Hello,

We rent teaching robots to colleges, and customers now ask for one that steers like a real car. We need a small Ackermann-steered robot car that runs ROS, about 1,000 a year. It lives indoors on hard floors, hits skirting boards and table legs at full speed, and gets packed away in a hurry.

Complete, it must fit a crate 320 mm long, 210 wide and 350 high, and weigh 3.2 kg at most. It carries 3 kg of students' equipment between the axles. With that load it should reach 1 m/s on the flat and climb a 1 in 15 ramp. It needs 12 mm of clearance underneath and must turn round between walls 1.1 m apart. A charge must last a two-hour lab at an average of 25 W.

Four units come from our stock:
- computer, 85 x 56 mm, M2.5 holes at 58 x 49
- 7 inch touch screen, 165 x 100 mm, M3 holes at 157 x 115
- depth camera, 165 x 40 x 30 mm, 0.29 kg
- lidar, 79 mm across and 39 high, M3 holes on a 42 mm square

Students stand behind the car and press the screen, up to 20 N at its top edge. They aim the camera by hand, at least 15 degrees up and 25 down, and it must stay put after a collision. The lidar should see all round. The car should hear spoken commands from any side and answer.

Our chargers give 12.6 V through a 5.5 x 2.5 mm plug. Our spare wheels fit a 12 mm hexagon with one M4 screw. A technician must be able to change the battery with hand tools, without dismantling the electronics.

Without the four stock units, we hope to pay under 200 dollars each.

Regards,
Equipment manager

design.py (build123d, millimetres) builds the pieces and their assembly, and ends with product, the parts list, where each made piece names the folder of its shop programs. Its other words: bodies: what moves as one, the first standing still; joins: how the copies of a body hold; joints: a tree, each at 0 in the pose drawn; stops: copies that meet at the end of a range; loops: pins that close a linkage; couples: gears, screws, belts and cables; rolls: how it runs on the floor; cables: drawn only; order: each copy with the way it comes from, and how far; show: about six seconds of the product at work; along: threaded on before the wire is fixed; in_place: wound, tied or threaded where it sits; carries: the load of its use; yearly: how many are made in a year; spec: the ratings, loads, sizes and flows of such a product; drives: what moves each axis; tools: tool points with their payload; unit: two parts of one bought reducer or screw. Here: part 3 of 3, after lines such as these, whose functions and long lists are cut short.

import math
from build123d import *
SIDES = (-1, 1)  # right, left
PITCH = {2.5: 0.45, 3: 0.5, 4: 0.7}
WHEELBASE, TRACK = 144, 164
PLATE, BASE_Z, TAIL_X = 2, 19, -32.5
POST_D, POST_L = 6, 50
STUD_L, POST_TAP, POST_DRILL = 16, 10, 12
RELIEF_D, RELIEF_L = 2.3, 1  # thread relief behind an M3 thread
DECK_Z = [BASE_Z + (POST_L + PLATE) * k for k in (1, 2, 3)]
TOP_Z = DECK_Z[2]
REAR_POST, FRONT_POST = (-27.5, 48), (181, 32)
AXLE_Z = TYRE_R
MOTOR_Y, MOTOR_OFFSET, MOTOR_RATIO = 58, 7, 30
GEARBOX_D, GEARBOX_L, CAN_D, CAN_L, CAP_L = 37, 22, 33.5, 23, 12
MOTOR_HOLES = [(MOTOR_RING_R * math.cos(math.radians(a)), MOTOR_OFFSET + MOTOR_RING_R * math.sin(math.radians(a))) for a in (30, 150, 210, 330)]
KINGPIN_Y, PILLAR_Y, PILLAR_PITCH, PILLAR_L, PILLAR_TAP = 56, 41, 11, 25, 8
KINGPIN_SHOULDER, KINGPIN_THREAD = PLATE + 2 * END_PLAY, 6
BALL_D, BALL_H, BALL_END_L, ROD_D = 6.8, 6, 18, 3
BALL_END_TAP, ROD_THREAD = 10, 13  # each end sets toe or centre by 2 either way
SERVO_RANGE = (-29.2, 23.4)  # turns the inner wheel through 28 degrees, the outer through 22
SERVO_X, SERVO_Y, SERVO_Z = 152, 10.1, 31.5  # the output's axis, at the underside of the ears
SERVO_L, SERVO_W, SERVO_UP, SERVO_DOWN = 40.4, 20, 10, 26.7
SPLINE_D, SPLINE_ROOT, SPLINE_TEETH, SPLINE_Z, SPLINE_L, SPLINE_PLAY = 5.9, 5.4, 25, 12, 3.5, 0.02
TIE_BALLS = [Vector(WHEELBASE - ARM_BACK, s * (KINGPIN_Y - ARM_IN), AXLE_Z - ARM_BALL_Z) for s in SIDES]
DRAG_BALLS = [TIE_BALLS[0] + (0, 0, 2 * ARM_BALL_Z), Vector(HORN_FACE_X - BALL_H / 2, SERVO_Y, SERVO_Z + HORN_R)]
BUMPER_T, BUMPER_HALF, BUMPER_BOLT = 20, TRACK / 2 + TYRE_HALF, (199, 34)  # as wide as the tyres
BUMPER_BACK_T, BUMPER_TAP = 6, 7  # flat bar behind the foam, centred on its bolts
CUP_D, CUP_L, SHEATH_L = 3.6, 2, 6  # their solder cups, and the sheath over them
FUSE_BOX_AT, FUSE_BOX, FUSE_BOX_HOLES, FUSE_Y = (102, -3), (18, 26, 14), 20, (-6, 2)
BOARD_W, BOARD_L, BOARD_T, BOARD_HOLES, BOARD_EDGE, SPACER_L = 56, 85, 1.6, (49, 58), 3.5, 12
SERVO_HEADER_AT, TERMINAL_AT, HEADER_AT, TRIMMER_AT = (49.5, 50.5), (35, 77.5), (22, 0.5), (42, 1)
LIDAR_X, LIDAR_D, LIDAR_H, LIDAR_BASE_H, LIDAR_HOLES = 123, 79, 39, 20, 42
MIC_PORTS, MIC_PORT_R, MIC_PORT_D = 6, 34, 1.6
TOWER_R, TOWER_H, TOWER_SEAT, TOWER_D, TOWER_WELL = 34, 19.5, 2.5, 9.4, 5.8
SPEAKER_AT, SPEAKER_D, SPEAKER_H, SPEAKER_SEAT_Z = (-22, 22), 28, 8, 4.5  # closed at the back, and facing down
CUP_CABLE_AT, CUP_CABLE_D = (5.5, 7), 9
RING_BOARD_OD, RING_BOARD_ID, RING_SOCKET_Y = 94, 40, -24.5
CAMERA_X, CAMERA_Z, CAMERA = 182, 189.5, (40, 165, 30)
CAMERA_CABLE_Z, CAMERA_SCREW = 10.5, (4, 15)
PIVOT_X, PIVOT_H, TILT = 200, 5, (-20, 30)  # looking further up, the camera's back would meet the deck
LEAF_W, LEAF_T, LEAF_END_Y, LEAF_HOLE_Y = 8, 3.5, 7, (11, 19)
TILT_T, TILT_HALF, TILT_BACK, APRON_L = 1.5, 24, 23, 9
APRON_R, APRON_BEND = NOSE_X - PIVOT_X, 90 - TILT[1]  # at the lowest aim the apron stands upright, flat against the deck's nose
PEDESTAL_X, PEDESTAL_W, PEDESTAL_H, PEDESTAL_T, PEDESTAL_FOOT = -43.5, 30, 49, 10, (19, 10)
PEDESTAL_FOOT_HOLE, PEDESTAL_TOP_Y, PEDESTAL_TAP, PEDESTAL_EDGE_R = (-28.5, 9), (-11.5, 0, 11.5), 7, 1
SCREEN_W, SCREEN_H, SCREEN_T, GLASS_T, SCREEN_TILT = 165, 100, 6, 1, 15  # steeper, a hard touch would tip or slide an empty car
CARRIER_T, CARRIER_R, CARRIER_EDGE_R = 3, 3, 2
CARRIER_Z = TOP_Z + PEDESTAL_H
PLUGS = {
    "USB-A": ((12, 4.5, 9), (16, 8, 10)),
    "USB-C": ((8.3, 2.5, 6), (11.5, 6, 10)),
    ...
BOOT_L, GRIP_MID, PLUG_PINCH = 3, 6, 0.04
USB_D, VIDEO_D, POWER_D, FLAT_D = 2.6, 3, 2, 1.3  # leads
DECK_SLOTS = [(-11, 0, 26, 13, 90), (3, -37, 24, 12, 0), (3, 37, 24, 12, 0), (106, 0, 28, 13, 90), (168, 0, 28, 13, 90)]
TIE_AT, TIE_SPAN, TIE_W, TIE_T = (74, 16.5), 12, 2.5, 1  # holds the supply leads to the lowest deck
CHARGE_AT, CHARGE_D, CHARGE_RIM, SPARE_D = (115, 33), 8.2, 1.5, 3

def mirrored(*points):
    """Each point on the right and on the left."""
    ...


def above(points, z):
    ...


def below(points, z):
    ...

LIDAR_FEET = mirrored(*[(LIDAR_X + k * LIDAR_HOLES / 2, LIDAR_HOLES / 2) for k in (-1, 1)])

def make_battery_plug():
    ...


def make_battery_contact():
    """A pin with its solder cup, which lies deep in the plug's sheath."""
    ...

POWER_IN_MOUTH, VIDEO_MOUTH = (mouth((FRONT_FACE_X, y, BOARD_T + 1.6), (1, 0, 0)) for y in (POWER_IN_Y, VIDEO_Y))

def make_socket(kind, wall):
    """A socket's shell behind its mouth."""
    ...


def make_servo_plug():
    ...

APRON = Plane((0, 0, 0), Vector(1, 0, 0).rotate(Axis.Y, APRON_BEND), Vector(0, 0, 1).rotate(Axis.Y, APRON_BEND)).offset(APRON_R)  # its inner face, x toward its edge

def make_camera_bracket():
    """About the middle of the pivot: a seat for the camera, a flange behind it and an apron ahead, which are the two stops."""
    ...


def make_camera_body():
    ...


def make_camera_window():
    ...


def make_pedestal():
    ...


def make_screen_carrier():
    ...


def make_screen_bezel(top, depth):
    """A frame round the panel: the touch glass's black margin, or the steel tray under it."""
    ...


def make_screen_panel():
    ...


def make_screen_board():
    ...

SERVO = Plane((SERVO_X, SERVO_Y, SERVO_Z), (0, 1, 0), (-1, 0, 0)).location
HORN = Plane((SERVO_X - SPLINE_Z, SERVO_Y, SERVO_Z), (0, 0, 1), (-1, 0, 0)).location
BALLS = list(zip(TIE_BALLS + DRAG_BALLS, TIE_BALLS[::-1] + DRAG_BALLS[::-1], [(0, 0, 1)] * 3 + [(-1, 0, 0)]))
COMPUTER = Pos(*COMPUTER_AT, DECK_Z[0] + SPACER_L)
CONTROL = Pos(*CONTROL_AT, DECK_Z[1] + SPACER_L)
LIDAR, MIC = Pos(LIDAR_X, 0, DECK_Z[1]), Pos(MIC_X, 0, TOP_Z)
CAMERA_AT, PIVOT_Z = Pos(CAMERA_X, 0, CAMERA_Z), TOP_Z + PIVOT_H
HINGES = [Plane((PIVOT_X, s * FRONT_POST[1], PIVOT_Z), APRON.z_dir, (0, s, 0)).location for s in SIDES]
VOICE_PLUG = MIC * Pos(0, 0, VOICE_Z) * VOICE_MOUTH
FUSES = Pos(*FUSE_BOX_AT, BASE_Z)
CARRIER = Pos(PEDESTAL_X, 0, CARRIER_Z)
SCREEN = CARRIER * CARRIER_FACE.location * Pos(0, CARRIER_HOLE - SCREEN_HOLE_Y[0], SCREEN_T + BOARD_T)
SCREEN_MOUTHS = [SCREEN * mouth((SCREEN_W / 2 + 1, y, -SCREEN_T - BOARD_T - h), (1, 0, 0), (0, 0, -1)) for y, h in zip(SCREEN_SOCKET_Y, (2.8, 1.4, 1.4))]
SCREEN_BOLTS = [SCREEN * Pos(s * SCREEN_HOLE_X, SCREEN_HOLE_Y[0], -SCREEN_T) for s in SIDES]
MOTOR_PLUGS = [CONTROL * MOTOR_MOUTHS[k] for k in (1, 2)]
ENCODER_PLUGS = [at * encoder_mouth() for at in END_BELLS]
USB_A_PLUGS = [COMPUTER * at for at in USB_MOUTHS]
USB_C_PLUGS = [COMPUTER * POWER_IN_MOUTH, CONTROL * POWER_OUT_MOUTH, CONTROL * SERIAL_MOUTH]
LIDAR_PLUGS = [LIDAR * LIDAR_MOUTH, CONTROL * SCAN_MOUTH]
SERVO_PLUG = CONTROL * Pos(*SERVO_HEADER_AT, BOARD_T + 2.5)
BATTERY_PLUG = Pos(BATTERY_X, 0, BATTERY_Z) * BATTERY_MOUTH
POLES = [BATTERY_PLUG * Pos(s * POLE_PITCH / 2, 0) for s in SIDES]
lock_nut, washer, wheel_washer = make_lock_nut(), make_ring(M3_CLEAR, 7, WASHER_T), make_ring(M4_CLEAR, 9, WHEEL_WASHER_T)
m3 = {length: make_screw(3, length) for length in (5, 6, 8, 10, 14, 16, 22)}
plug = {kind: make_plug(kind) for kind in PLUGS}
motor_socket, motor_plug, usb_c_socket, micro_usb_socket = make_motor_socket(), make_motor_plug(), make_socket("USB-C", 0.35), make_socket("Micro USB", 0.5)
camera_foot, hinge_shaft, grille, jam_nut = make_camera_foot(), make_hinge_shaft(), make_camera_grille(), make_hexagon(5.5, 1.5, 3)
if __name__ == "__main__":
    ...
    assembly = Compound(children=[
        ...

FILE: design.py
        Pos(PIVOT_X, 0, PIVOT_Z) * make_camera_bracket(),  # Camera bracket-1
        *[at * hinge_shaft for at in HINGES],  # Hinge shaft
        *[Pos(PIVOT_X, 0, PIVOT_Z) * APRON.location * Pos(0, s * y, TILT_T) * m3[5] for s in SIDES for y in LEAF_HOLE_Y],  # Hinge screw
        CAMERA_AT * make_camera_body(),  # Camera body-1
        CAMERA_AT * make_camera_window(),  # Camera window-1
        *[CAMERA_AT * Pos(1.25, s * (CAMERA[1] / 2 - 0.7), CAMERA[2] / 2) * grille for s in SIDES],  # Camera grille
        *[at * m3[6] for at in below(mirrored((CAMERA_X + CAMERA_SCREW[0], CAMERA_SCREW[1])), CAMERA_Z - TILT_T)],  # Camera screw
        Pos(PEDESTAL_X, 0, TOP_Z) * make_pedestal(),  # Pedestal-1
        *[at * m3[8] for at in below(mirrored(PEDESTAL_FOOT_HOLE), TOP_Z - PLATE) + above([(PEDESTAL_X + PEDESTAL_T / 2, y) for y in PEDESTAL_TOP_Y], CARRIER_Z + CARRIER_T)],  # Pedestal screw
        CARRIER * make_screen_carrier(),  # Screen carrier-1
        SCREEN * make_screen_bezel(0, GLASS_T),  # Screen glass-1
        SCREEN * make_screen_bezel(-GLASS_T, SCREEN_T - GLASS_T),  # Screen bezel-1
        SCREEN * make_screen_panel(),  # Screen panel-1
        SCREEN * make_screen_board(),  # Screen board-1
        SCREEN_MOUTHS[0] * make_socket("HDMI", 0.6),  # Screen video socket-1
        *[at * micro_usb_socket for at in SCREEN_MOUTHS[1:]],  # Screen USB socket
        *[at * m3[10] for at in SCREEN_BOLTS],  # Screen bolt
        *[at * Location((0, 0, -BOARD_T - CARRIER_T), (180, 0, 0)) * lock_nut for at in SCREEN_BOLTS],  # Screen nut
        *[at * motor_plug for at in MOTOR_PLUGS],  # Motor plug
        *[at * plug["PA"] for at in ENCODER_PLUGS],  # Encoder plug
        *[at * plug["USB-A"] for at in USB_A_PLUGS],  # USB-A plug
        *[at * plug["USB-C"] for at in USB_C_PLUGS],  # USB-C plug
        *[at * plug["GH"] for at in LIDAR_PLUGS],  # Lidar plug
        VOICE_PLUG * plug["GH"],  # Voice plug-1
        COMPUTER * VIDEO_MOUTH * plug["Micro HDMI"],  # Micro HDMI plug-1
        SCREEN_MOUTHS[0] * plug["HDMI"],  # HDMI plug-1
        SCREEN_MOUTHS[1] * plug["Micro USB"],  # Micro USB plug-1
        SERVO_PLUG * make_servo_plug(),  # Servo plug-1
        BATTERY_PLUG * make_battery_plug(),  # Battery plug-1
        *[at * make_battery_contact() for at in POLES],  # Battery plug contact
    ])


# Leads


def lead(d, finish, *corners, end_on="frame"):
    """A cable along straight runs, with each corner rounded to just over three diameters."""
    points = [Vector(p) for p in corners]
    ways = [(b - a).normalized() for a, b in zip(points, points[1:])]
    stations = [(points[0], ways[0])]
    for corner, before, after in zip(points[1:], ways, ways[1:]):
        reach = 3.3 * d * math.tan(math.radians(before.get_angle(after)) / 2)
        stations += [(corner - before * reach, before), (corner + after * reach, after)]
    stations.append((points[-1], ways[-1]))
    kept = [s for s, t in zip(stations[1:-1], stations[2:]) if (t[0] - s[0]).length > 1.5 and (s[0] - points[0]).length > 1.5]
    through = [["frame", [round(v, 2) for v in p], [round(v, 3) for v in way]] for p, way in (stations[0], *kept, stations[-1])]
    through[-1][0] = end_on
    return {"d": d, "finish": finish, "through": through}


def tail(at, kind, length):
    """Where the cable leaves a plug, and a point so far along it."""
    grip = PLUGS[kind][1]
    if grip[2] > GRIP_MID:
        return [(at * Pos(0, grip[1] / 2 + BOOT_L + k, GRIP_MID)).position for k in (0, length)]
    return [(at * Pos(0, 0, grip[2] + k)).position for k in (0, length)]


def point(at, *local):
    return (at * Pos(*local)).position


OVER_BATTERY, UNDER_COMPUTER = DECK_Z[0] - 5, DECK_Z[0] + 2.2
UNDER_CONTROL, UNDER_TOP = DECK_Z[1] + 5, TOP_Z - 7.5
TIED_Z = DECK_Z[0] - PLATE - POWER_D / 2
BLACK, RED, WHITE = "black rubber", "red plastic", "white plastic"


def through_tie(y):
    return [(TIE_AT[0] - 6, y, TIED_Z), (TIE_AT[0] - 11, y, OVER_BATTERY)]


def solder_cup(k, up):
    return point(POLES[k], 0, up, PLUGS["XT30"][1][2] + CUP_L)


def fuse_terminal(x):
    """Where a lead leaves the top of the fuse box, and a point above it."""
    return [point(FUSES, x, FUSE_BOX[1] / 2 - 3, FUSE_BOX[2] + k) for k in (0, 6)]


def feed_lead():
    start = solder_cup(0, 0)
    return lead(POWER_D, RED, start, start + (12, 0, 0), *fuse_terminal(6)[::-1])


def battery_lead(finish, k):
    """Red comes from the main fuse, black from the plug."""
    x, y, pole = 43 + 3 * k, 17 + 2.5 * k, point(CONTROL, TERMINAL_AT[0] + 2.5 - 5 * k, TERMINAL_AT[1], BOARD_T + 3.5)
    fused, minus = fuse_terminal(-5), solder_cup(1, 0.75)
    rise = ([*fused, (fused[0].X, y + 1, TIED_Z)], [minus, minus + (11, 0, 0), (minus.X + 11, y + 1, TIED_Z)])[k]
    return lead(POWER_D, finish, *rise, *through_tie(y), (x, y, OVER_BATTERY), (x, y, UNDER_CONTROL + 2),
                (x, 46 + 3 * k, UNDER_CONTROL + 2), (pole.X, 46 + 3 * k, pole.Z), pole)


def charge_lead(finish, k):
    """Red comes from the charge fuse, black from the plug."""
    x, y = CHARGE_AT[0], CHARGE_AT[1] + 1.5 - 3 * k
    fused, minus = point(FUSES, 4, FUSE_BOX[1] / 2, FUSE_BOX[2] / 2), solder_cup(1, -1)
    run = ([fused, (fused.X, y, fused.Z), (x, y, minus.Z)], [minus, minus + (7, 0, 0), (x, y, minus.Z)])[k]
    return lead(1.5, finish, *run, (x, y, DECK_Z[0] - 13))


def motor_lead(k):
    start, up = tail(ENCODER_PLUGS[k], "PA", 5)
    end, turn = tail(MOTOR_PLUGS[k], "XH", 5)
    y = (0, 3)[k]
    return lead(FLAT_D, BLACK, start, up, (up.X, up.Y, OVER_BATTERY), (42, y, OVER_BATTERY), (42, y, UNDER_CONTROL), (-10, end.Y, UNDER_CONTROL), (turn.X, end.Y, UNDER_CONTROL), turn, end)


def servo_lead():
    start, top = point(SERVO, SERVO_L / 2 - SERVO_Y, 0, 4 - SERVO_DOWN), point(SERVO_PLUG, 0, 0, 14)
    return lead(FLAT_D, "orange plastic", start, start + (0, 5, 0), (start.X, start.Y + 5, OVER_BATTERY), (TIE_AT[0] + 17, 13, OVER_BATTERY), (TIE_AT[0] + 12, 13, TIED_Z), *through_tie(13), (46, 13, OVER_BATTERY), (46, 13, UNDER_CONTROL + 6),
                (40, top.Y, top.Z + 5), top + (0, 0, 5), top)


def low_usb_lead(k, y):
    """From a lower socket of the computer along the deck to the riser, and up under the top deck."""
    start, floor = tail(USB_A_PLUGS[k], "USB-A", point(USB_A_PLUGS[k], 0, 0, 0).Z - PLUGS["USB-A"][1][1] / 2 - BOOT_L - UNDER_COMPUTER)
    return [start, floor, (53 + 3.5 * k, 36 + 12 * k, UNDER_COMPUTER), (53 + 3.5 * k, 12 - 3 * k, UNDER_COMPUTER), (47.5, y, UNDER_COMPUTER), (47.5, y, UNDER_TOP)]


def screen_run(at, kind, y, drop):
    """Round the top deck's tail beside the pedestal, so that no plug has to pass a hole, and up the back of the screen."""
    end, turn = tail(at, kind, drop)
    behind = (SCREEN.inverse() * Pos(turn)).position
    x, foot = TAIL_X - 4, point(SCREEN, -y, 0, behind.Z)
    return [(TAIL_X + 16, y, UNDER_TOP), (x, y, UNDER_TOP), (x, y, foot.Z + (x - foot.X) * math.tan(math.radians(SCREEN_TILT))), point(SCREEN, -y, behind.Y - 20, behind.Z), turn, end]

def cables():
    power_in, power_out, serial = (tail(at, "USB-C", length) for at, length in zip(USB_C_PLUGS, (16, 24, 19)))
    video, serial_in, mic_in = tail(COMPUTER * VIDEO_MOUTH, "Micro HDMI", 6), tail(USB_A_PLUGS[3], "USB-A", 10), tail(USB_A_PLUGS[2], "USB-A", 13.5)
    camera, voice = point(CAMERA_AT, 5 - CAMERA[0] / 2, 0, CAMERA_CABLE_Z), VOICE_PLUG.position
    riser_y, ring = CUP_CABLE_AT[1], point(MIC, 0, RING_SOCKET_Y + 2.6, TOWER_H + BOARD_T + 1.5)
    slack = [(66, -3, UNDER_TOP), (66, 34, UNDER_TOP), (88, 34, UNDER_TOP), (88, 0, UNDER_TOP)]  # feeds the camera's tilt
    scan = [tail(at, "GH", 12) for at in LIDAR_PLUGS]
    sound, coil = voice + (-15, 0, 0), point(MIC, SPEAKER_AT[0], SPEAKER_AT[1] - SPEAKER_D / 2, SPEAKER_SEAT_Z + SPEAKER_H - 2)
    return [
        feed_lead(),
        *[battery_lead(finish, k) for k, finish in enumerate((RED, BLACK))],
        *[charge_lead(finish, k) for k, finish in enumerate((RED, BLACK))],
        *[motor_lead(k) for k in (0, 1)],
        servo_lead(),
        lead(USB_D, BLACK, *power_out, *power_in[::-1]),
        lead(USB_D, WHITE, *serial, (serial_in[1].X, 20, serial_in[1].Z), *serial_in[::-1]),
        lead(USB_D, WHITE, *mic_in, (voice.X, riser_y, mic_in[1].Z), (voice.X, riser_y, voice.Z), tail(VOICE_PLUG, "GH", 0)[0]),
        lead(USB_D, BLACK, *low_usb_lead(1, -3), *slack, (DECK_SLOTS[3][0], 0, UNDER_TOP), (DECK_SLOTS[3][0] + 4, 0, camera.Z), camera, end_on="camera"),
        lead(USB_D, BLACK, *low_usb_lead(0, 1), *screen_run(SCREEN_MOUTHS[1], "Micro USB", -18, 11)),
        lead(VIDEO_D, BLACK, *video, (45.5, -7, DECK_Z[1] - 8), (45.5, -7, UNDER_TOP), *screen_run(SCREEN_MOUTHS[0], "HDMI", -23, 12)),
        lead(POWER_D, BLACK, *scan[0], *scan[1][::-1]),
        *[lead(1, finish, voice + (x - 6.5, 0, 0), voice + (x - 6.5, 5, 0), (ring.X + x, voice.Y + 5, ring.Z), ring + (x, 0, 0)) for finish, x in ((RED, 2), (BLACK, 0.9), (WHITE, -2))],
        *[lead(1, finish, sound + (x, 0, 0), sound + (x, 4, 0), (coil.X + x, 2, coil.Z), coil + (x, 0, 0)) for finish, x in ((RED, -0.8), (BLACK, 0.8))],
    ]


# The product


def copies(name, *numbers):
    return [f"{name}-{k}" for k in numbers]


def put(names, way=(0, 0, 1), travel=30):
    return {"put": [names] if isinstance(names, str) else names, "from": [round(v, 4) for v in way], "travel": travel}


def group(name, first, *steps):
    return {"group": name, "steps": [{"put": [first] if isinstance(first, str) else first}, *steps]}


def z_of(at):
    return tuple(at.z_axis.direction)


def tapped(d, start, end, male=False):
    return {"male": male, "d": d, "pitch": PITCH[d], "from": list(start), "to": list(end)}


def made(folder, material, finish, **more):
    return {"folder": folder, "material": material, "finish": finish, **more}


def bought(name, material, finish, grams, **more):
    return {"bought": name, "material": material, "finish": finish, "grams": grams, **more}


def hinge(name, on, moves, at, axis, **more):
    return {"name": name, "type": "hinge", "on": on, "moves": moves, "at": list(at), "axis": list(axis), **more}


def wheel(k):
    return [f"{name}-{k}" for name in ("Rim", "Tyre", "Tyre insert", "Wheel washer", "Wheel screw")]


DOWNWARD, FORWARD, BACKWARD = (0, 0, -1), (1, 0, 0), (-1, 0, 0)
HANDS = [(1, -1, "right"), (2, 1, "left")]
SHEET, BAR, SILVER = "aluminium 5052-H32", "aluminium 6061-T6", "aluminium"
FLAT_SHEET = BAR  # stronger, for plates without a bend
ROD_STEEL = "steel C45"
GEAR_MOTOR = "gear motor 37 mm with spur gearbox 30:1 and Hall encoder, 12 V, 293 rpm, 0.1 N m, 3.2 A stalled"
SERVO_UNIT = "digital steering servo, standard size, metal gears, 180 deg, 2 N m, 6.8 V 2.6 A"
BEARING = "ball bearing MR115ZZ 5 x 11 x 4"
BATTERY_LINK = "XT30 keyed plug with insulating sheath, 2 poles, 15 A"
BALL_LINK = "ball link end M3 with 6.8 mm ball"
COMPUTER_UNIT = "single-board computer 85 x 56, 8 GB, with heat sink, 5 V 2 A and 1.6 A for USB"
LIDAR_UNIT = "time-of-flight lidar 360 deg, 25 m, with its motor, 5 V 1.5 W"
CAMERA_UNIT = "structured-light depth camera, USB, 5 V 2.4 W"
SCREEN_UNIT = "7 inch HDMI touch screen 1024 x 600, 5 V 2.5 W"
HINGE_UNIT = "friction hinge with disc springs, set by its maker to 0.35 N m, for M3"
SCREWS = {
    "M3x5 with locking patch": ["Motor face screw", "Servo foot screw", "Hinge screw"],
    "M3x6 with locking patch": ["Motor foot screw", "Servo ear screw", "Horn screw", "Lidar screw", "Camera screw"],
    "M3x8 with locking patch": ["Base screw", "Pillar screw", "Pedestal screw", "Bumper screw", "Fuse box screw"],
    "M3x10 with locking patch": ["Post screw"],
    "M4x10 with locking patch": ["Wheel screw"],
    "M3x10": ["Foot bolt", "Screen bolt", "Handle bolt"],
    "M3x14": ["Horn bolt"],
    "M3x16": ["Short link bolt"],
    "M3x22": ["Long link bolt"],
    "M2.5x6": ["Spacer screw", "Control screw"],
}
ON_CONTROL_BOARD = [*copies("Motor socket", 1, 2, 3, 4), *copies("USB-C socket", 1, 2), "Lidar socket-1", "Servo header-1", "Battery terminal-1", "Trimmer-1", "Radio module-1"]
# Plugs as (plug, socket, place), by the storey on which they go in
COMPUTER_PLUGS = [
    *[(f"USB-A plug-{k + 1}", "Computer ports-1", USB_A_PLUGS[k]) for k in (0, 3)],
    ("USB-C plug-1", "Computer power socket-1", USB_C_PLUGS[0]),
    ("Micro HDMI plug-1", "Computer video socket-1", COMPUTER * VIDEO_MOUTH),
]
CONTROL_PLUGS = [
    *[(f"Motor plug-{k + 1}", f"Motor socket-{k + 2}", at) for k, at in enumerate(MOTOR_PLUGS)],
    *zip(copies("USB-C plug", 2, 3), copies("USB-C socket", 1, 2), USB_C_PLUGS[1:]),
    *zip(copies("Lidar plug", 1, 2), ["Lidar base-1", "Lidar socket-1"], LIDAR_PLUGS),
    ("Servo plug-1", "Servo header-1", SERVO_PLUG),
]
TOP_DECK_PLUGS = [(f"USB-A plug-{k + 1}", "Computer ports-1", USB_A_PLUGS[k]) for k in (1, 2)]  # of the camera and the voice module
SCREEN_PLUGS = [("HDMI plug-1", "Screen video socket-1", SCREEN_MOUTHS[0]), ("Micro USB plug-1", "Screen USB socket-1", SCREEN_MOUTHS[1])]
PLUGGED = [
    *COMPUTER_PLUGS, *CONTROL_PLUGS, *TOP_DECK_PLUGS, *SCREEN_PLUGS, *zip(copies("Encoder plug", 1, 2), copies("Encoder board", 1, 2)),
    ("Voice plug-1", "Voice module-1"), ("Battery plug-1", "Battery-1"), ("Main fuse-1", "Fuse box-1"), ("Charge fuse-1", "Fuse box-1"), ("Charge socket cap-1", "Charge socket-1"),
]


def plug_steps(plugs):
    return [put(name, z_of(at), 12) for name, _, at in plugs]


def corner_steps(k, s, hand):
    """The knuckle and the drive of one side, each built aside and fastened as soon as it is set down. A key in the axle's head lines up the cross holes."""
    out, inward, inner, outer = (0, s, 0), (0, -s, 0), 2 * k - 1, 2 * k
    return [
        group(f"{hand} knuckle", f"Knuckle-{k}", put(f"Kingpin insert-{k}", DOWNWARD, 10), put(f"Kingpin insert-{k + 2}", travel=10),
              put([f"Bearing outer ring-{inner}", f"Bearing inner ring-{inner}"], inward, 15),
              put([f"Bearing outer ring-{outer}", f"Bearing inner ring-{outer}"], out, 15),
              put(f"Stub axle-{k}", inward, 40), put(f"Front hub-{k}", out, 20), put(f"Cross pin-{k}", travel=15)),
        put(f"@{hand} knuckle"), put(f"Kingpin-{k}", DOWNWARD, 15),
        group(f"{hand} bracket", f"Motor bracket-{k}", put(copies("Clinch nut", *range(4 * k - 3, 4 * k + 1)), travel=10)),
        group(f"{hand} drive", [f"{name}-{k}" for name in ("Motor case", "Motor output", "Motor rotor", "Encoder board", "Encoder cap")],
              put(f"@{hand} bracket", out, 55), put(copies("Motor face screw", *range(4 * k - 3, 4 * k + 1)), out, 25),
              put(f"Rear coupling-{k}", out, 20), put(copies("Set screw", inner, outer), travel=10), put(f"Encoder plug-{k}", FORWARD, 10)),
        put(f"@{hand} drive", travel=50), put(copies("Motor foot screw", *range(4 * k - 3, 4 * k + 1)), DOWNWARD, 15),
    ]


def link_steps(name, rod_copy, first):
    ways = {k + 1: (BALLS[k][0] - BALLS[k][1]).normalized() for k in (first, first + 1)}
    ends = [put(names, way, 15) for k, way in ways.items() for names in (f"Jam nut-{k}", [f"Ball end-{k}", f"Pivot ball-{k}"])]
    return group(name, rod_copy, *ends)


def wheel_steps(k, s):
    out = (0, s, 0)
    return [
        group(f"tyre {k}", f"Tyre-{k}", put(f"Tyre insert-{k}", out), put(f"Rim-{k}", out)),
        put(f"@tyre {k}", out, 40), put(f"Wheel washer-{k}", out, 15), put(f"Wheel screw-{k}", out, 25),
    ]


product = {
    "name": "Ackermann steering ROS robot car",
    "yearly": 1000,
    "pieces": {
        "Base plate": made("base_plate", FLAT_SHEET, SILVER),
        "Deck": made("deck", FLAT_SHEET, SILVER),
        "Post": made("post", BAR, SILVER, threads=[tapped(3, (0, 0, z), (0, 0, abs(z - POST_TAP))) for z in (0, POST_L)]),
        "Bumper": made("bumper", "foam", "black foam"),
        "Bumper back": made("bumper_back", BAR, SILVER, threads=[tapped(3, (0, s * BUMPER_BOLT[1], 0), (0, s * BUMPER_BOLT[1], BUMPER_TAP)) for s in SIDES]),
        "Handle": made("handle", SHEET, "black paint"),
        "Rim": made("rim", "ABS", "black plastic"),
        "Tyre": made("tyre", "rubber NR", "black rubber"),
        "Tyre insert": made("tyre_insert", "foam", "grey foam"),
        "Motor bracket": made("motor_bracket", "structural steel S355", "zinc steel"),
        "Rear coupling": made("rear_coupling", "brass C360", "brass"),
        "Front hub": made("front_hub", "brass C360", "brass"),
        "Stub axle": made("stub_axle", "stainless steel 303", "stainless steel"),
        "Knuckle": made("knuckle", "PA6-GF30", "grey plastic"),
        "Kingpin": made("kingpin", "stainless steel 303", "stainless steel", threads=[tapped(3, (0, 0, -RELIEF_L), (0, 0, -KINGPIN_THREAD), True)]),
        "Knuckle cap": made("knuckle_cap", FLAT_SHEET, SILVER),
        "Cross brace": made("cross_brace", FLAT_SHEET, SILVER),
        "Servo bracket": made("servo_bracket", "mild steel S235", "blackened steel"),
        "Horn": made("horn", BAR, SILVER),
        "Tie rod": made("tie_rod", ROD_STEEL, "zinc steel"),
        "Drag rod": made("drag_rod", ROD_STEEL, "zinc steel"),
        "Control board": made("control_board", "FR4", "green"),
        "Microphone cup": made("mic_cup", "ABS", "black plastic"),
        "Microphone lid": made("mic_lid", "ABS", "#2c2c2e plastic"),
        "Microphone board": made("mic_board", "FR4", "blue"),
        "Camera bracket": made("camera_bracket", SHEET, "black paint"),
        "Pedestal": made("pedestal", BAR, SILVER),
        "Screen carrier": made("screen_carrier", SHEET, SILVER),
        "Motor case": bought(GEAR_MOTOR, "steel", "zinc steel", 112, threads=[tapped(3, (x, y, 0), (x, y, -4)) for x, y in MOTOR_HOLES]),
        "Motor output": bought(GEAR_MOTOR, "steel", "steel", 14),
        "Motor rotor": bought(GEAR_MOTOR, "steel and copper", "copper", 30),
        "Encoder board": bought(GEAR_MOTOR, "FR4", "green", 3),
        "Encoder cap": bought(GEAR_MOTOR, "ABS", "black plastic", 3),
        "Servo case": bought(SERVO_UNIT, "PA6-GF30", "#303034 plastic", 58.8),
        "Servo output": bought(SERVO_UNIT, "brass", "brass", 2.2, threads=[tapped(3, (0, 0, SPLINE_Z + SPLINE_L - 0.2), (0, 0, SPLINE_Z + SPLINE_L - 7))]),
        "Bearing inner ring": bought(BEARING, "bearing steel", "steel", 0.5),
        "Bearing outer ring": bought(BEARING, "bearing steel", "steel", 1.2),
        "Ball end": bought(BALL_LINK, "PA6", "grey plastic", 0.5, threads=[tapped(3, (BALL_END_L, 0, 0), (BALL_END_L - BALL_END_TAP, 0, 0))]),
        "Pivot ball": bought(BALL_LINK, "steel", "steel", 0.9),
        "Battery": bought("lithium-ion battery pack 3S2P 11.1 V 5.2 Ah, 6 A, 10 A peak, with protection board, thermistor and XT30 socket", "PVC", "black plastic", 330),
        "Battery strap": bought("hook-and-loop strap 20 x 300", "fabric", "black fabric", 4, flexible=True),
        "Battery pad": bought("self-adhesive hook-and-loop pad 50 x 60, both halves", "fabric", "black fabric", 2),
        "Fuse box": bought("two-way holder for mini blade fuses, common feed, with 18 AWG leads, 32 V 15 A", "PA6", "black plastic", 8, threads=[tapped(3, (0, s * FUSE_BOX_HOLES / 2, 0), (0, s * FUSE_BOX_HOLES / 2, 7)) for s in SIDES]),
        "Main fuse": bought("mini blade fuse 7.5 A 32 V", "PA6", "#7a4a22 plastic", 0.5),
        "Charge fuse": bought("mini blade fuse 3 A 32 V", "PA6", "#7a3fa0 plastic", 0.5),
        "Charge socket cap": bought("dust cap for a 5.5 mm DC socket", "rubber", BLACK, 0.4),
        "Charge socket": bought("DC panel socket 5.5 x 2.5, M8, 24 V 3 A", "PBT", "black plastic", 2, threads=[{"male": True, "d": 8, "pitch": 1, "from": [0, 0, 0], "to": [0, 0, -8]}]),
        "Charge socket nut": bought("panel nut M8 x 1", "brass", "nickel", 1, threads=[{"male": False, "d": 8, "pitch": 1, "from": [0, 0, 0], "to": [0, 0, 2]}]),
        "Computer board": bought(COMPUTER_UNIT, "FR4", "black plastic", 22),
        "Computer ports": bought(COMPUTER_UNIT, "steel", "nickel", 17),
        "Computer header": bought(COMPUTER_UNIT, "PBT", "#c8643c plastic", 1),
        "Computer pins": bought(COMPUTER_UNIT, "brass", "nickel", 2),
        "Computer power socket": bought(COMPUTER_UNIT, "steel", "nickel", 0.6),
        "Computer video socket": bought(COMPUTER_UNIT, "steel", "nickel", 0.5),
        "Computer HDMI socket": bought(COMPUTER_UNIT, "steel", "nickel", 1.5),
        "Heat sink": bought(COMPUTER_UNIT, "aluminium", "#2a2a2c paint", 45),
        "Motor socket": bought("JST XH socket S6B-XH-A, 3 A", "PA6", "#d8d8d4 plastic", 1),
        "USB-C socket": bought("USB-C board socket, 16 pins, 5 A", "steel", "nickel", 0.6),
        "Lidar socket": bought("JST GH socket, 4 ways, 1 A", "PA6", WHITE, 0.2),
        "Servo header": bought("pin header 1 x 3, 2.54, 3 A", "brass", "black plastic", 0.2),
        "Battery terminal": bought("screw terminal block, 2 poles, 5 mm, 16 A", "PA6", "#1f4fa8 plastic", 2),
        "Expansion header": bought("pin header 2 x 13, 2.54", "PBT", "black plastic", 0.6),
        "Expansion pins": bought("pin header 2 x 13, 2.54", "brass", "nickel", 1),
        "Trimmer": bought("trimmer 3362P 10k", "PBT", "#3a86d8 plastic", 0.5),
        "Display board": bought("OLED display module 0.96 inch, 3.3 V", "FR4", "#1c2c50 plastic", 2.5),
        "Display glass": bought("OLED display module 0.96 inch, 3.3 V", "glass", "#55565c paint", 1.5),
        "Radio module": bought("Bluetooth serial module, 3.3 V", "FR4", "#26385c plastic", 4),
        "Lidar base": bought(LIDAR_UNIT, "aluminium", "black paint", 135, threads=[tapped(3, (x - LIDAR_X, y, 0), (x - LIDAR_X, y, 6)) for x, y in LIDAR_FEET]),
        "Lidar hood": bought(LIDAR_UNIT, "PC", "black plastic", 20),
        "Lidar head": bought(LIDAR_UNIT, "ABS", "dark grey plastic", 45),
        "Voice module": bought("USB voice processor module with amplifier, 5 V 1.5 W", "FR4", "blue plastic", 12),
        "Speaker": bought("round voice speaker in a closed can, 28 x 8, 8 ohm 0.5 W", "ABS", "black plastic", 6.5),
        "Microphone": bought("MEMS microphone MP45DT02, top port, 3.3 V", "steel", "nickel", 0.05),
        "Microphone boot": bought("sealing boot for a 4.72 x 3.76 MEMS microphone, 40 Shore A", "silicone", BLACK, 0.07),
        "Camera foot": bought(HINGE_UNIT, "steel", "blackened steel", 5.5),
        "Hinge shaft": bought(HINGE_UNIT, "steel", "blackened steel", 9, threads=[tapped(3, (APRON_R, 0, y - FRONT_POST[1]), (APRON_R - LEAF_T, 0, y - FRONT_POST[1])) for y in LEAF_HOLE_Y]),
        "Camera body": bought(CAMERA_UNIT, "ABS", "#2c2c2e plastic", 280, threads=[tapped(3, (x, y, 0), (x, y, 6)) for x, y in mirrored(CAMERA_SCREW)]),
        "Camera window": bought(CAMERA_UNIT, "PC", "black plastic", 7),
        "Camera grille": bought(CAMERA_UNIT, "stainless steel", "stainless steel", 1),
        "Screen glass": bought(SCREEN_UNIT, "glass", "black paint", 8),
        "Screen bezel": bought(SCREEN_UNIT, "steel", "#77777a paint", 32),
        "Screen panel": bought(SCREEN_UNIT, "glass", "#1e8ee0 paint", 150),
        "Screen board": bought(SCREEN_UNIT, "FR4", "#8a8a8c paint", 66),
        "Screen video socket": bought(SCREEN_UNIT, "steel", "blackened steel", 1.5),
        "Screen USB socket": bought(SCREEN_UNIT, "steel", "blackened steel", 0.5),
        "Motor plug": bought("JST XH plug, 6 ways, 3 A", "PA6", WHITE, 1),
        "Encoder plug": bought("JST PA plug, 6 ways at 2.0, 3 A", "PA6", WHITE, 0.6),
        "Lidar plug": bought("JST GH plug, 4 ways, 1 A", "PA6", WHITE, 0.2),
        "Voice plug": bought("JST GH plug, 4 ways, 1 A", "PA6", WHITE, 0.2),
        "Servo plug": bought("servo plug, 3 ways, 3 A", "PA6", "black plastic", 0.6),
        "Battery plug": bought(BATTERY_LINK, "PA6", "yellow plastic", 0.5),
        "Battery plug contact": bought(BATTERY_LINK, "brass", "brass", 0.5),
        "Grommet": bought("edge grommet strip for 2 mm sheet, 95 long", "rubber", BLACK, 0.6),
        "Cable tie": bought("cable tie 2.5 x 100, nylon, 80 N", "PA6", "black plastic", 0.3, flexible=True),
        "USB-A plug": bought("angled USB-A plug, moulded on its cable, 2 A", "PVC", WHITE, 5),
        "USB-C plug": bought("angled USB-C plug, moulded on its e-marked cable, 5 A", "PVC", "black plastic", 3),
        "Micro USB plug": bought("angled micro-B USB plug, moulded on its cable, 2 A", "PVC", "black plastic", 2),
        "HDMI plug": bought("angled HDMI plug, moulded on its cable", "PVC", "black plastic", 6),
        "Micro HDMI plug": bought("angled micro HDMI plug, moulded on its cable", "PVC", "black plastic", 3),
        "Pillar": bought("hexagon standoff M3 x 25, female-female, 5.5 across flats, brass", "brass", "brass", 4.6, threads=[tapped(3, (0, 0, z), (0, 0, abs(z - PILLAR_TAP))) for z in (0, PILLAR_L)]),
        "Control spacer": bought("hexagon standoff M2.5 x 12, female-female, 5 across flats, brass", "brass", "brass", 1.8, threads=[tapped(2.5, (0, 0, z), (0, 0, SPACER_L / 2)) for z in (0, SPACER_L)]),
        "Computer spacer": bought("hexagon standoff M2.5 x 12, female-female, 5 across flats, black anodised", "aluminium", "black paint", 0.6, threads=[tapped(2.5, (0, 0, z), (0, 0, SPACER_L / 2)) for z in (0, SPACER_L)]),
        **{name: {"bought": f"ISO7045 {size}"} for size, names in SCREWS.items() for name in names},
        **{f"{use} nut": {"bought": "ISO10511 M3"} for use in ("Link", "Foot", "Screen", "Handle")},
        "Computer screw": {"bought": "ISO4762 M2.5x16"},
        "Cup screw": {"bought": "TAPPING 2.9x9.5"},
        "Lid screw": {"bought": "TAPPING 2.2x9.5"},
        "Voice screw": {"bought": "TAPPING 2.2x6.5"},
        "Jam nut": {"bought": "ISO4035 M3"},
        "Clinch nut": {"bought": "CLINCH M3"},
        "Kingpin insert": {"bought": "INSERT M3x6"},
        "Set screw": {"bought": "ISO4026 M3x4 with locking patch"},
        "Post stud": {"bought": "ISO4026 M3x16 with locking patch"},
        "Cross pin": bought("slotted spring pin ISO 8752 2 x 10, heavy duty, 2.82 kN", "spring steel", "blackened steel", 0.15, flexible=True),
        "Wheel washer": {"bought": "ISO7089 M4"},
        **{f"{use} washer": {"bought": "ISO7089 M3"} for use in ("Horn", "Servo ear")},
        "Motor dowel": {"bought": "ISO2338 2x6"},
    },
    "bodies": {
        "frame": ["Base plate-1"],
        **{f"{hand} rear wheel": [*wheel(k), f"Motor output-{k}", f"Rear coupling-{k}", *copies("Set screw", 2 * k - 1, 2 * k)] for k, s, hand in HANDS},
        **{f"{hand} rotor": [f"Motor rotor-{k}"] for k, s, hand in HANDS},
        **{f"{hand} front wheel": [*wheel(k + 2), f"Stub axle-{k}", f"Front hub-{k}", f"Cross pin-{k}", *copies("Bearing inner ring", 2 * k - 1, 2 * k)] for k, s, hand in HANDS},
        "right knuckle": ["Knuckle-1", *copies("Kingpin", 1, 3), *copies("Kingpin insert", 1, 3), *copies("Bearing outer ring", 1, 2), *copies("Pivot ball", 1, 3), "Long link bolt-1", "Link nut-1"],
        "left knuckle": ["Knuckle-2", *copies("Kingpin", 2, 4), *copies("Kingpin insert", 2, 4), *copies("Bearing outer ring", 3, 4), "Pivot ball-2", "Short link bolt-1", "Link nut-2"],
        "horn": ["Horn-1", "Servo output-1", "Horn washer-1", "Horn screw-1", "Pivot ball-4", "Horn bolt-1", "Link nut-3"],
        "tie rod": ["Tie rod-1", *copies("Ball end", 1, 2), *copies("Jam nut", 1, 2)],
        "drag link": ["Drag rod-1", *copies("Ball end", 3, 4), *copies("Jam nut", 3, 4)],
        "lidar head": ["Lidar head-1"],
        "camera": ["Camera bracket-1", "Camera body-1", "Camera window-1", *copies("Camera grille", 1, 2), *copies("Camera screw", 1, 2), *copies("Hinge shaft", 1, 2), *copies("Hinge screw", 1, 2, 3, 4)],
    },
    "joins": [
        *[[f"Bearing outer ring-{k}", f"Knuckle-{(k + 1) // 2}", "press"] for k in range(1, 5)],
        *[[f"Cross pin-{k}", f"Front hub-{k}", "press"] for k in (1, 2)],
        *[[f"Clinch nut-{k}", f"Motor bracket-{(k + 3) // 4}", "press"] for k in range(1, 9)],
        *[[f"Kingpin insert-{k}", f"Knuckle-{2 - k % 2}", "press"] for k in range(1, 5)],  # knurled and melted in
        *[[f"Kingpin-{k}", f"Kingpin insert-{k}", "glue"] for k in range(1, 5)],  # medium thread locker
        *[[f"Tyre-{k}", f"Rim-{k}", "glue"] for k in range(1, 5)],
        *[[name, "Control board-1", "solder"] for name in (*ON_CONTROL_BOARD, "Expansion pins-1", "Display board-1")],  # radio and display plug into soldered socket rows
        *[[name, socket, "press"] for name, socket, *_ in PLUGGED],  # held by their contact springs and latches, and pulled by hand
        *[[name, "Computer board-1", "solder"] for name in ("Computer pins-1", "Computer HDMI socket-1")],
        *[[f"{name} pins-1", f"{name} header-1", "press"] for name in ("Computer", "Expansion")],
        *[[f"Motor dowel-{k}", "Base plate-1", "press"] for k in range(1, 5)],
        *[[f"Microphone-{k + 1}", "Microphone board-1", "solder"] for k in range(MIC_PORTS)],
        *[["Battery pad-1", name, "glue"] for name in ("Base plate-1", "Battery-1")],  # one half sticks to each, and they peel apart by hand
        ["Battery strap-1", "Battery-1", "tie"],  # closed on itself by hook and loop
        ["Cable tie-1", "Deck-1", "tie"],
        ["Speaker-1", "Microphone cup-1", "glue"],
        ["Bumper-1", "Bumper back-1", "glue"],
    ],
    "joints": [
        *[hinge(f"{hand} drive", "frame", f"{hand} rear wheel", (0, s * MOTOR_Y, AXLE_Z), (0, 1, 0)) for k, s, hand in HANDS],
        *[hinge(f"{hand} rotor", "frame", f"{hand} rotor", (0, s * (MOTOR_Y - GEARBOX_L), AXLE_Z + MOTOR_OFFSET), (0, 1, 0)) for k, s, hand in HANDS],
        hinge("steering", "frame", "horn", HORN.position, FORWARD, range=list(SERVO_RANGE)),
        *[hinge(f"{hand} kingpin", "frame", f"{hand} knuckle", (WHEELBASE, s * KINGPIN_Y, AXLE_Z), (0, 0, 1)) for k, s, hand in HANDS],
        *[hinge(f"{hand} front wheel", f"{hand} knuckle", f"{hand} front wheel", (WHEELBASE, s * KINGPIN_Y, AXLE_Z), (0, 1, 0)) for k, s, hand in HANDS],
        {"name": "drag link", "type": "ball", "on": "horn", "moves": "drag link", "at": list(DRAG_BALLS[1]), "axis": list(FORWARD)},
        hinge("tie rod", "right knuckle", "tie rod", TIE_BALLS[0], (0, 0, 1)),
        hinge("scan", "frame", "lidar head", (LIDAR_X, 0, DECK_Z[1] + LIDAR_BASE_H), (0, 0, 1)),
        hinge("camera tilt", "frame", "camera", (PIVOT_X, 0, PIVOT_Z), (0, 1, 0), range=list(TILT), holds_by=["Camera foot-1", "Hinge shaft-1"]),
    ],
    "stops": [{"joint": "camera tilt", "at": angle, "between": ["Camera bracket-1", "Deck-3"]} for angle in TILT],
    "loops": [
        {"between": ["drag link", "right knuckle"], "type": "ball", "at": list(DRAG_BALLS[0]), "axis": [0, 0, 1]},
        {"between": ["tie rod", "left knuckle"], "type": "ball", "at": list(TIE_BALLS[1]), "axis": [0, 0, 1]},
    ],
    "couples": [{"follows": f"{hand} rotor", "drive": f"{hand} drive", "ratio": MOTOR_RATIO, "between": [f"Motor rotor-{k}", f"Motor output-{k}"], "unit": True} for k, s, hand in HANDS],
    "drives": [
        *[{"joint": f"{hand} drive", "by": [f"Motor case-{k}", f"Motor output-{k}"], "rated": 0.1, "peak": 0.44, "speed": 2196} for k, s, hand in HANDS],
        {"joint": "steering", "by": ["Servo case-1", "Servo output-1"], "rated": 0.65, "peak": 2, "speed": 375},
        {"joint": "scan", "by": ["Lidar base-1", "Lidar head-1"], "rated": 0.005, "peak": 0.01, "speed": 4320},
    ],
    "rolls": {"along": list(FORWARD), "wheels": [["right drive", "Tyre-1"], ["left drive", "Tyre-2"], ["right front wheel", "Tyre-3"], ["left front wheel", "Tyre-4"]]},
    "tools": [{"on": "Deck-1", "at": [WHEELBASE / 2, 0, DECK_Z[0]], "payload_kg": 3}],
    "carries": [{"on": ["Deck-1"], "newtons": 30}],
    #   The board makes 5.2 V 5 A and 3.3 V 0.3 A and, from the drive rail, 6.8 V 3 A. With both motors and the servo stalled and the computer busy, the car takes 6 A.
    # Motors: a 3.6 A bridge each, by 3 A plugs and a six-wire lead that also carries the encoder's 3.3 V and its two channels. The bridge holds 1.7 A, which is 0.27 N m:
    #   16 N for the pair, under the 19 N that lifts the front wheels. Only to break away from rest does it pass the 2.8 A of the peak torque, for half a second.
    # Servo: 2.6 A stalled, pulse and 6.8 V by its three-wire lead. Lidar: 5 V 0.3 A and serial data by a four-wire lead. There are no brakes or fans.
    # Computer: 3.6 A of the 5 V 5 A that the board offers by USB Power Delivery. Its four USB leads read the control board, and feed and read voice module, camera and screen,
    #   1.4 A in all; a video lead goes to the screen.
    "cables": cables(),
    # Each deck is lowered over the leads that are already plugged in below it; their free plugs pass the riser.
    # The camera's lead is fast to it, and the voice lead is shut into the cup: their USB plugs go down through the top deck and the riser before that deck is set on, and are plugged in from the left.
    "order": [
        {"put": ["Base plate-1"]}, put(copies("Motor dowel", 1, 2, 3, 4), travel=10),
        group("servo", ["Servo case-1", "Servo output-1"], put(copies("Servo bracket", 1, 2), FORWARD, 35),
              put(copies("Servo ear washer", 1, 2, 3, 4), BACKWARD, 20), put(copies("Servo ear screw", 1, 2, 3, 4), BACKWARD, 20),
              put("Horn-1", BACKWARD, 15), put("Horn washer-1", BACKWARD, 15), put("Horn screw-1", BACKWARD, 15)),
        put("@servo"), put(copies("Servo foot screw", 1, 2, 3, 4), DOWNWARD, 15),
        *[step for hand in HANDS for step in corner_steps(*hand)],
        *[step for k in range(1, 5) for step in (put(f"Pillar-{k}"), put(f"Pillar screw-{k}", DOWNWARD, 15))],
        put("Cross brace-1"),
        *[step for k in (1, 2) for step in (put(f"Knuckle cap-{k}"), put(f"Kingpin-{k + 2}"), put(copies("Pillar screw", k + 4, k + 6)))],  # the kingpin centres the cap
        link_steps("tie rod", "Tie rod-1", 0), put("@tie rod", BACKWARD, 20),
        link_steps("drag link", "Drag rod-1", 2), put("@drag link", BACKWARD, 20),
        put(["Long link bolt-1", "Short link bolt-1"], DOWNWARD), put("Horn bolt-1", BACKWARD, 20),
        put(copies("Link nut", 1, 2), travel=15), put("Link nut-3", FORWARD, 15),
        group("bumper", "Bumper back-1", put("Bumper-1", FORWARD)), put("@bumper"), put(copies("Bumper screw", 1, 2), DOWNWARD, 15),
        put("Fuse box-1"), put(copies("Fuse box screw", 1, 2), DOWNWARD, 15), put(["Main fuse-1", "Charge fuse-1"], travel=15),
        put("Battery pad-1"), put("Battery-1", travel=60), {"put": ["Battery strap-1"], "in_place": "wound"},
        *[step for k in range(1, 5) for step in (put(f"Post-{k}", travel=60), put(f"Base screw-{k}", DOWNWARD, 15))], put(copies("Post stud", 1, 2, 3, 4)),
        group("computer deck", "Deck-1", put(copies("Computer spacer", 1, 2, 3, 4)), put(copies("Spacer screw", 1, 2, 3, 4), DOWNWARD, 15),
              put("Charge socket-1"), put("Charge socket nut-1", DOWNWARD, 20), put("Charge socket cap-1", travel=10), put("Grommet-1")),
        put("@computer deck"),
        put(["Computer board-1", "Computer ports-1", "Computer header-1", "Computer pins-1", "Heat sink-1", "Computer power socket-1", "Computer video socket-1", "Computer HDMI socket-1"]),
        put(copies("Computer screw", 1, 2, 3, 4)), *plug_steps(COMPUTER_PLUGS), put(copies("Post", 5, 6, 7, 8), travel=60), put(copies("Post stud", 5, 6, 7, 8)),
        group("control board", "Control board-1", *[put(name, travel=20) for name in ON_CONTROL_BOARD], put(["Expansion header-1", "Expansion pins-1"], travel=20), put(["Display board-1", "Display glass-1"], travel=20)),
        group("control deck", "Deck-2", put("Grommet-2"), put(copies("Control spacer", 1, 2, 3, 4)), put(copies("Control screw", 1, 2, 3, 4), DOWNWARD, 15), put("@control board"), put(copies("Control screw", 5, 6, 7, 8)),
              put(["Lidar base-1", "Lidar hood-1", "Lidar head-1"], travel=50), put(copies("Lidar screw", 1, 2, 3, 4), DOWNWARD, 15)),
        put("@control deck"), put(copies("Post", 9, 10, 11, 12), travel=60), *plug_steps(CONTROL_PLUGS), {"put": ["Cable tie-1"], "in_place": "threaded"},
        group("ring board", "Microphone board-1", *[put(copies(name, *range(1, MIC_PORTS + 1)), travel=10) for name in ("Microphone", "Microphone boot")]),
        group("microphones", "Microphone cup-1", {"put": ["Voice module-1"], "path": [[0, 4, 0], [0, 0, 30]]}, put(copies("Voice screw", 1, 2, 3, 4)), put("Voice plug-1", z_of(VOICE_PLUG), 8),
              put("Speaker-1"), put("@ring board"), put("Microphone lid-1"), put(copies("Lid screw", 1, 2, 3), DOWNWARD)),
        group("top deck", "Deck-3", put("@microphones"), put(copies("Cup screw", 1, 2, 3, 4), DOWNWARD, 15), put("Pedestal-1"), put(copies("Pedestal screw", 1, 2), DOWNWARD, 15),
              put("Handle-1"), put(copies("Handle bolt", 1, 2), DOWNWARD, 15), put(copies("Handle nut", 1, 2), travel=15),
              *[step for k in (1, 2) for step in (put([f"Camera foot-{k}", f"Hinge shaft-{k}"]), put(f"Foot bolt-{k}"), put(f"Foot nut-{k}", DOWNWARD, 15))]),
        group("camera", ["Camera body-1", "Camera window-1", *copies("Camera grille", 1, 2)], put("Camera bracket-1", DOWNWARD, 20), put(copies("Camera screw", 1, 2), DOWNWARD, 20)),
        put("@top deck"), put(copies("Post screw", 1, 2, 3, 4)),
        put("@camera"), put(copies("Hinge screw", 1, 2, 3, 4), APRON.z_dir, 20), *plug_steps(TOP_DECK_PLUGS),
        put("Screen carrier-1"), put(copies("Pedestal screw", 3, 4, 5)),
        put(["Screen glass-1", "Screen bezel-1", "Screen panel-1", "Screen board-1", "Screen video socket-1", *copies("Screen USB socket", 1, 2)], z_of(SCREEN)),
        put(copies("Screen bolt", 1, 2), z_of(SCREEN), 20), put(copies("Screen nut", 1, 2), [-v for v in z_of(SCREEN)], 10),
        *plug_steps(SCREEN_PLUGS),
        *[step for k, s in enumerate(SIDES * 2, 1) for step in wheel_steps(k, s)],
        put(["Battery plug-1", *copies("Battery plug contact", 1, 2)], FORWARD, 12),
    ],
    "show": [
        {"move": {"roll": 200, "scan": 720}, "seconds": 1.5},
        {"move": {"steering": SERVO_RANGE[1], "scan": 1080}, "seconds": 0.8},
        {"move": {"steering": SERVO_RANGE[0], "scan": 1800}, "seconds": 1.2},
        {"move": {"steering": 0, "camera tilt": 20, "scan": 2160}, "seconds": 1},
        {"move": {"roll": 0, "camera tilt": 0, "scan": 2880}, "seconds": 1.5},
    ],
    "spec": {
        "grams": 2900,
        "size": [288, 190, 265],
        "volts": 12,
        "watts": 25,
        "run_hours": 2,
        "loads": [
            {"joint": "steering", "newton_metres": 2},  # the servo stalled
            {"on": "Screen glass-1", "newtons": 20, "way": [-v for v in z_of(SCREEN)], "at": list(point(SCREEN, 0, SCREEN_H - 2, 0))},  # a hard touch at the top edge
        ],
    },
}
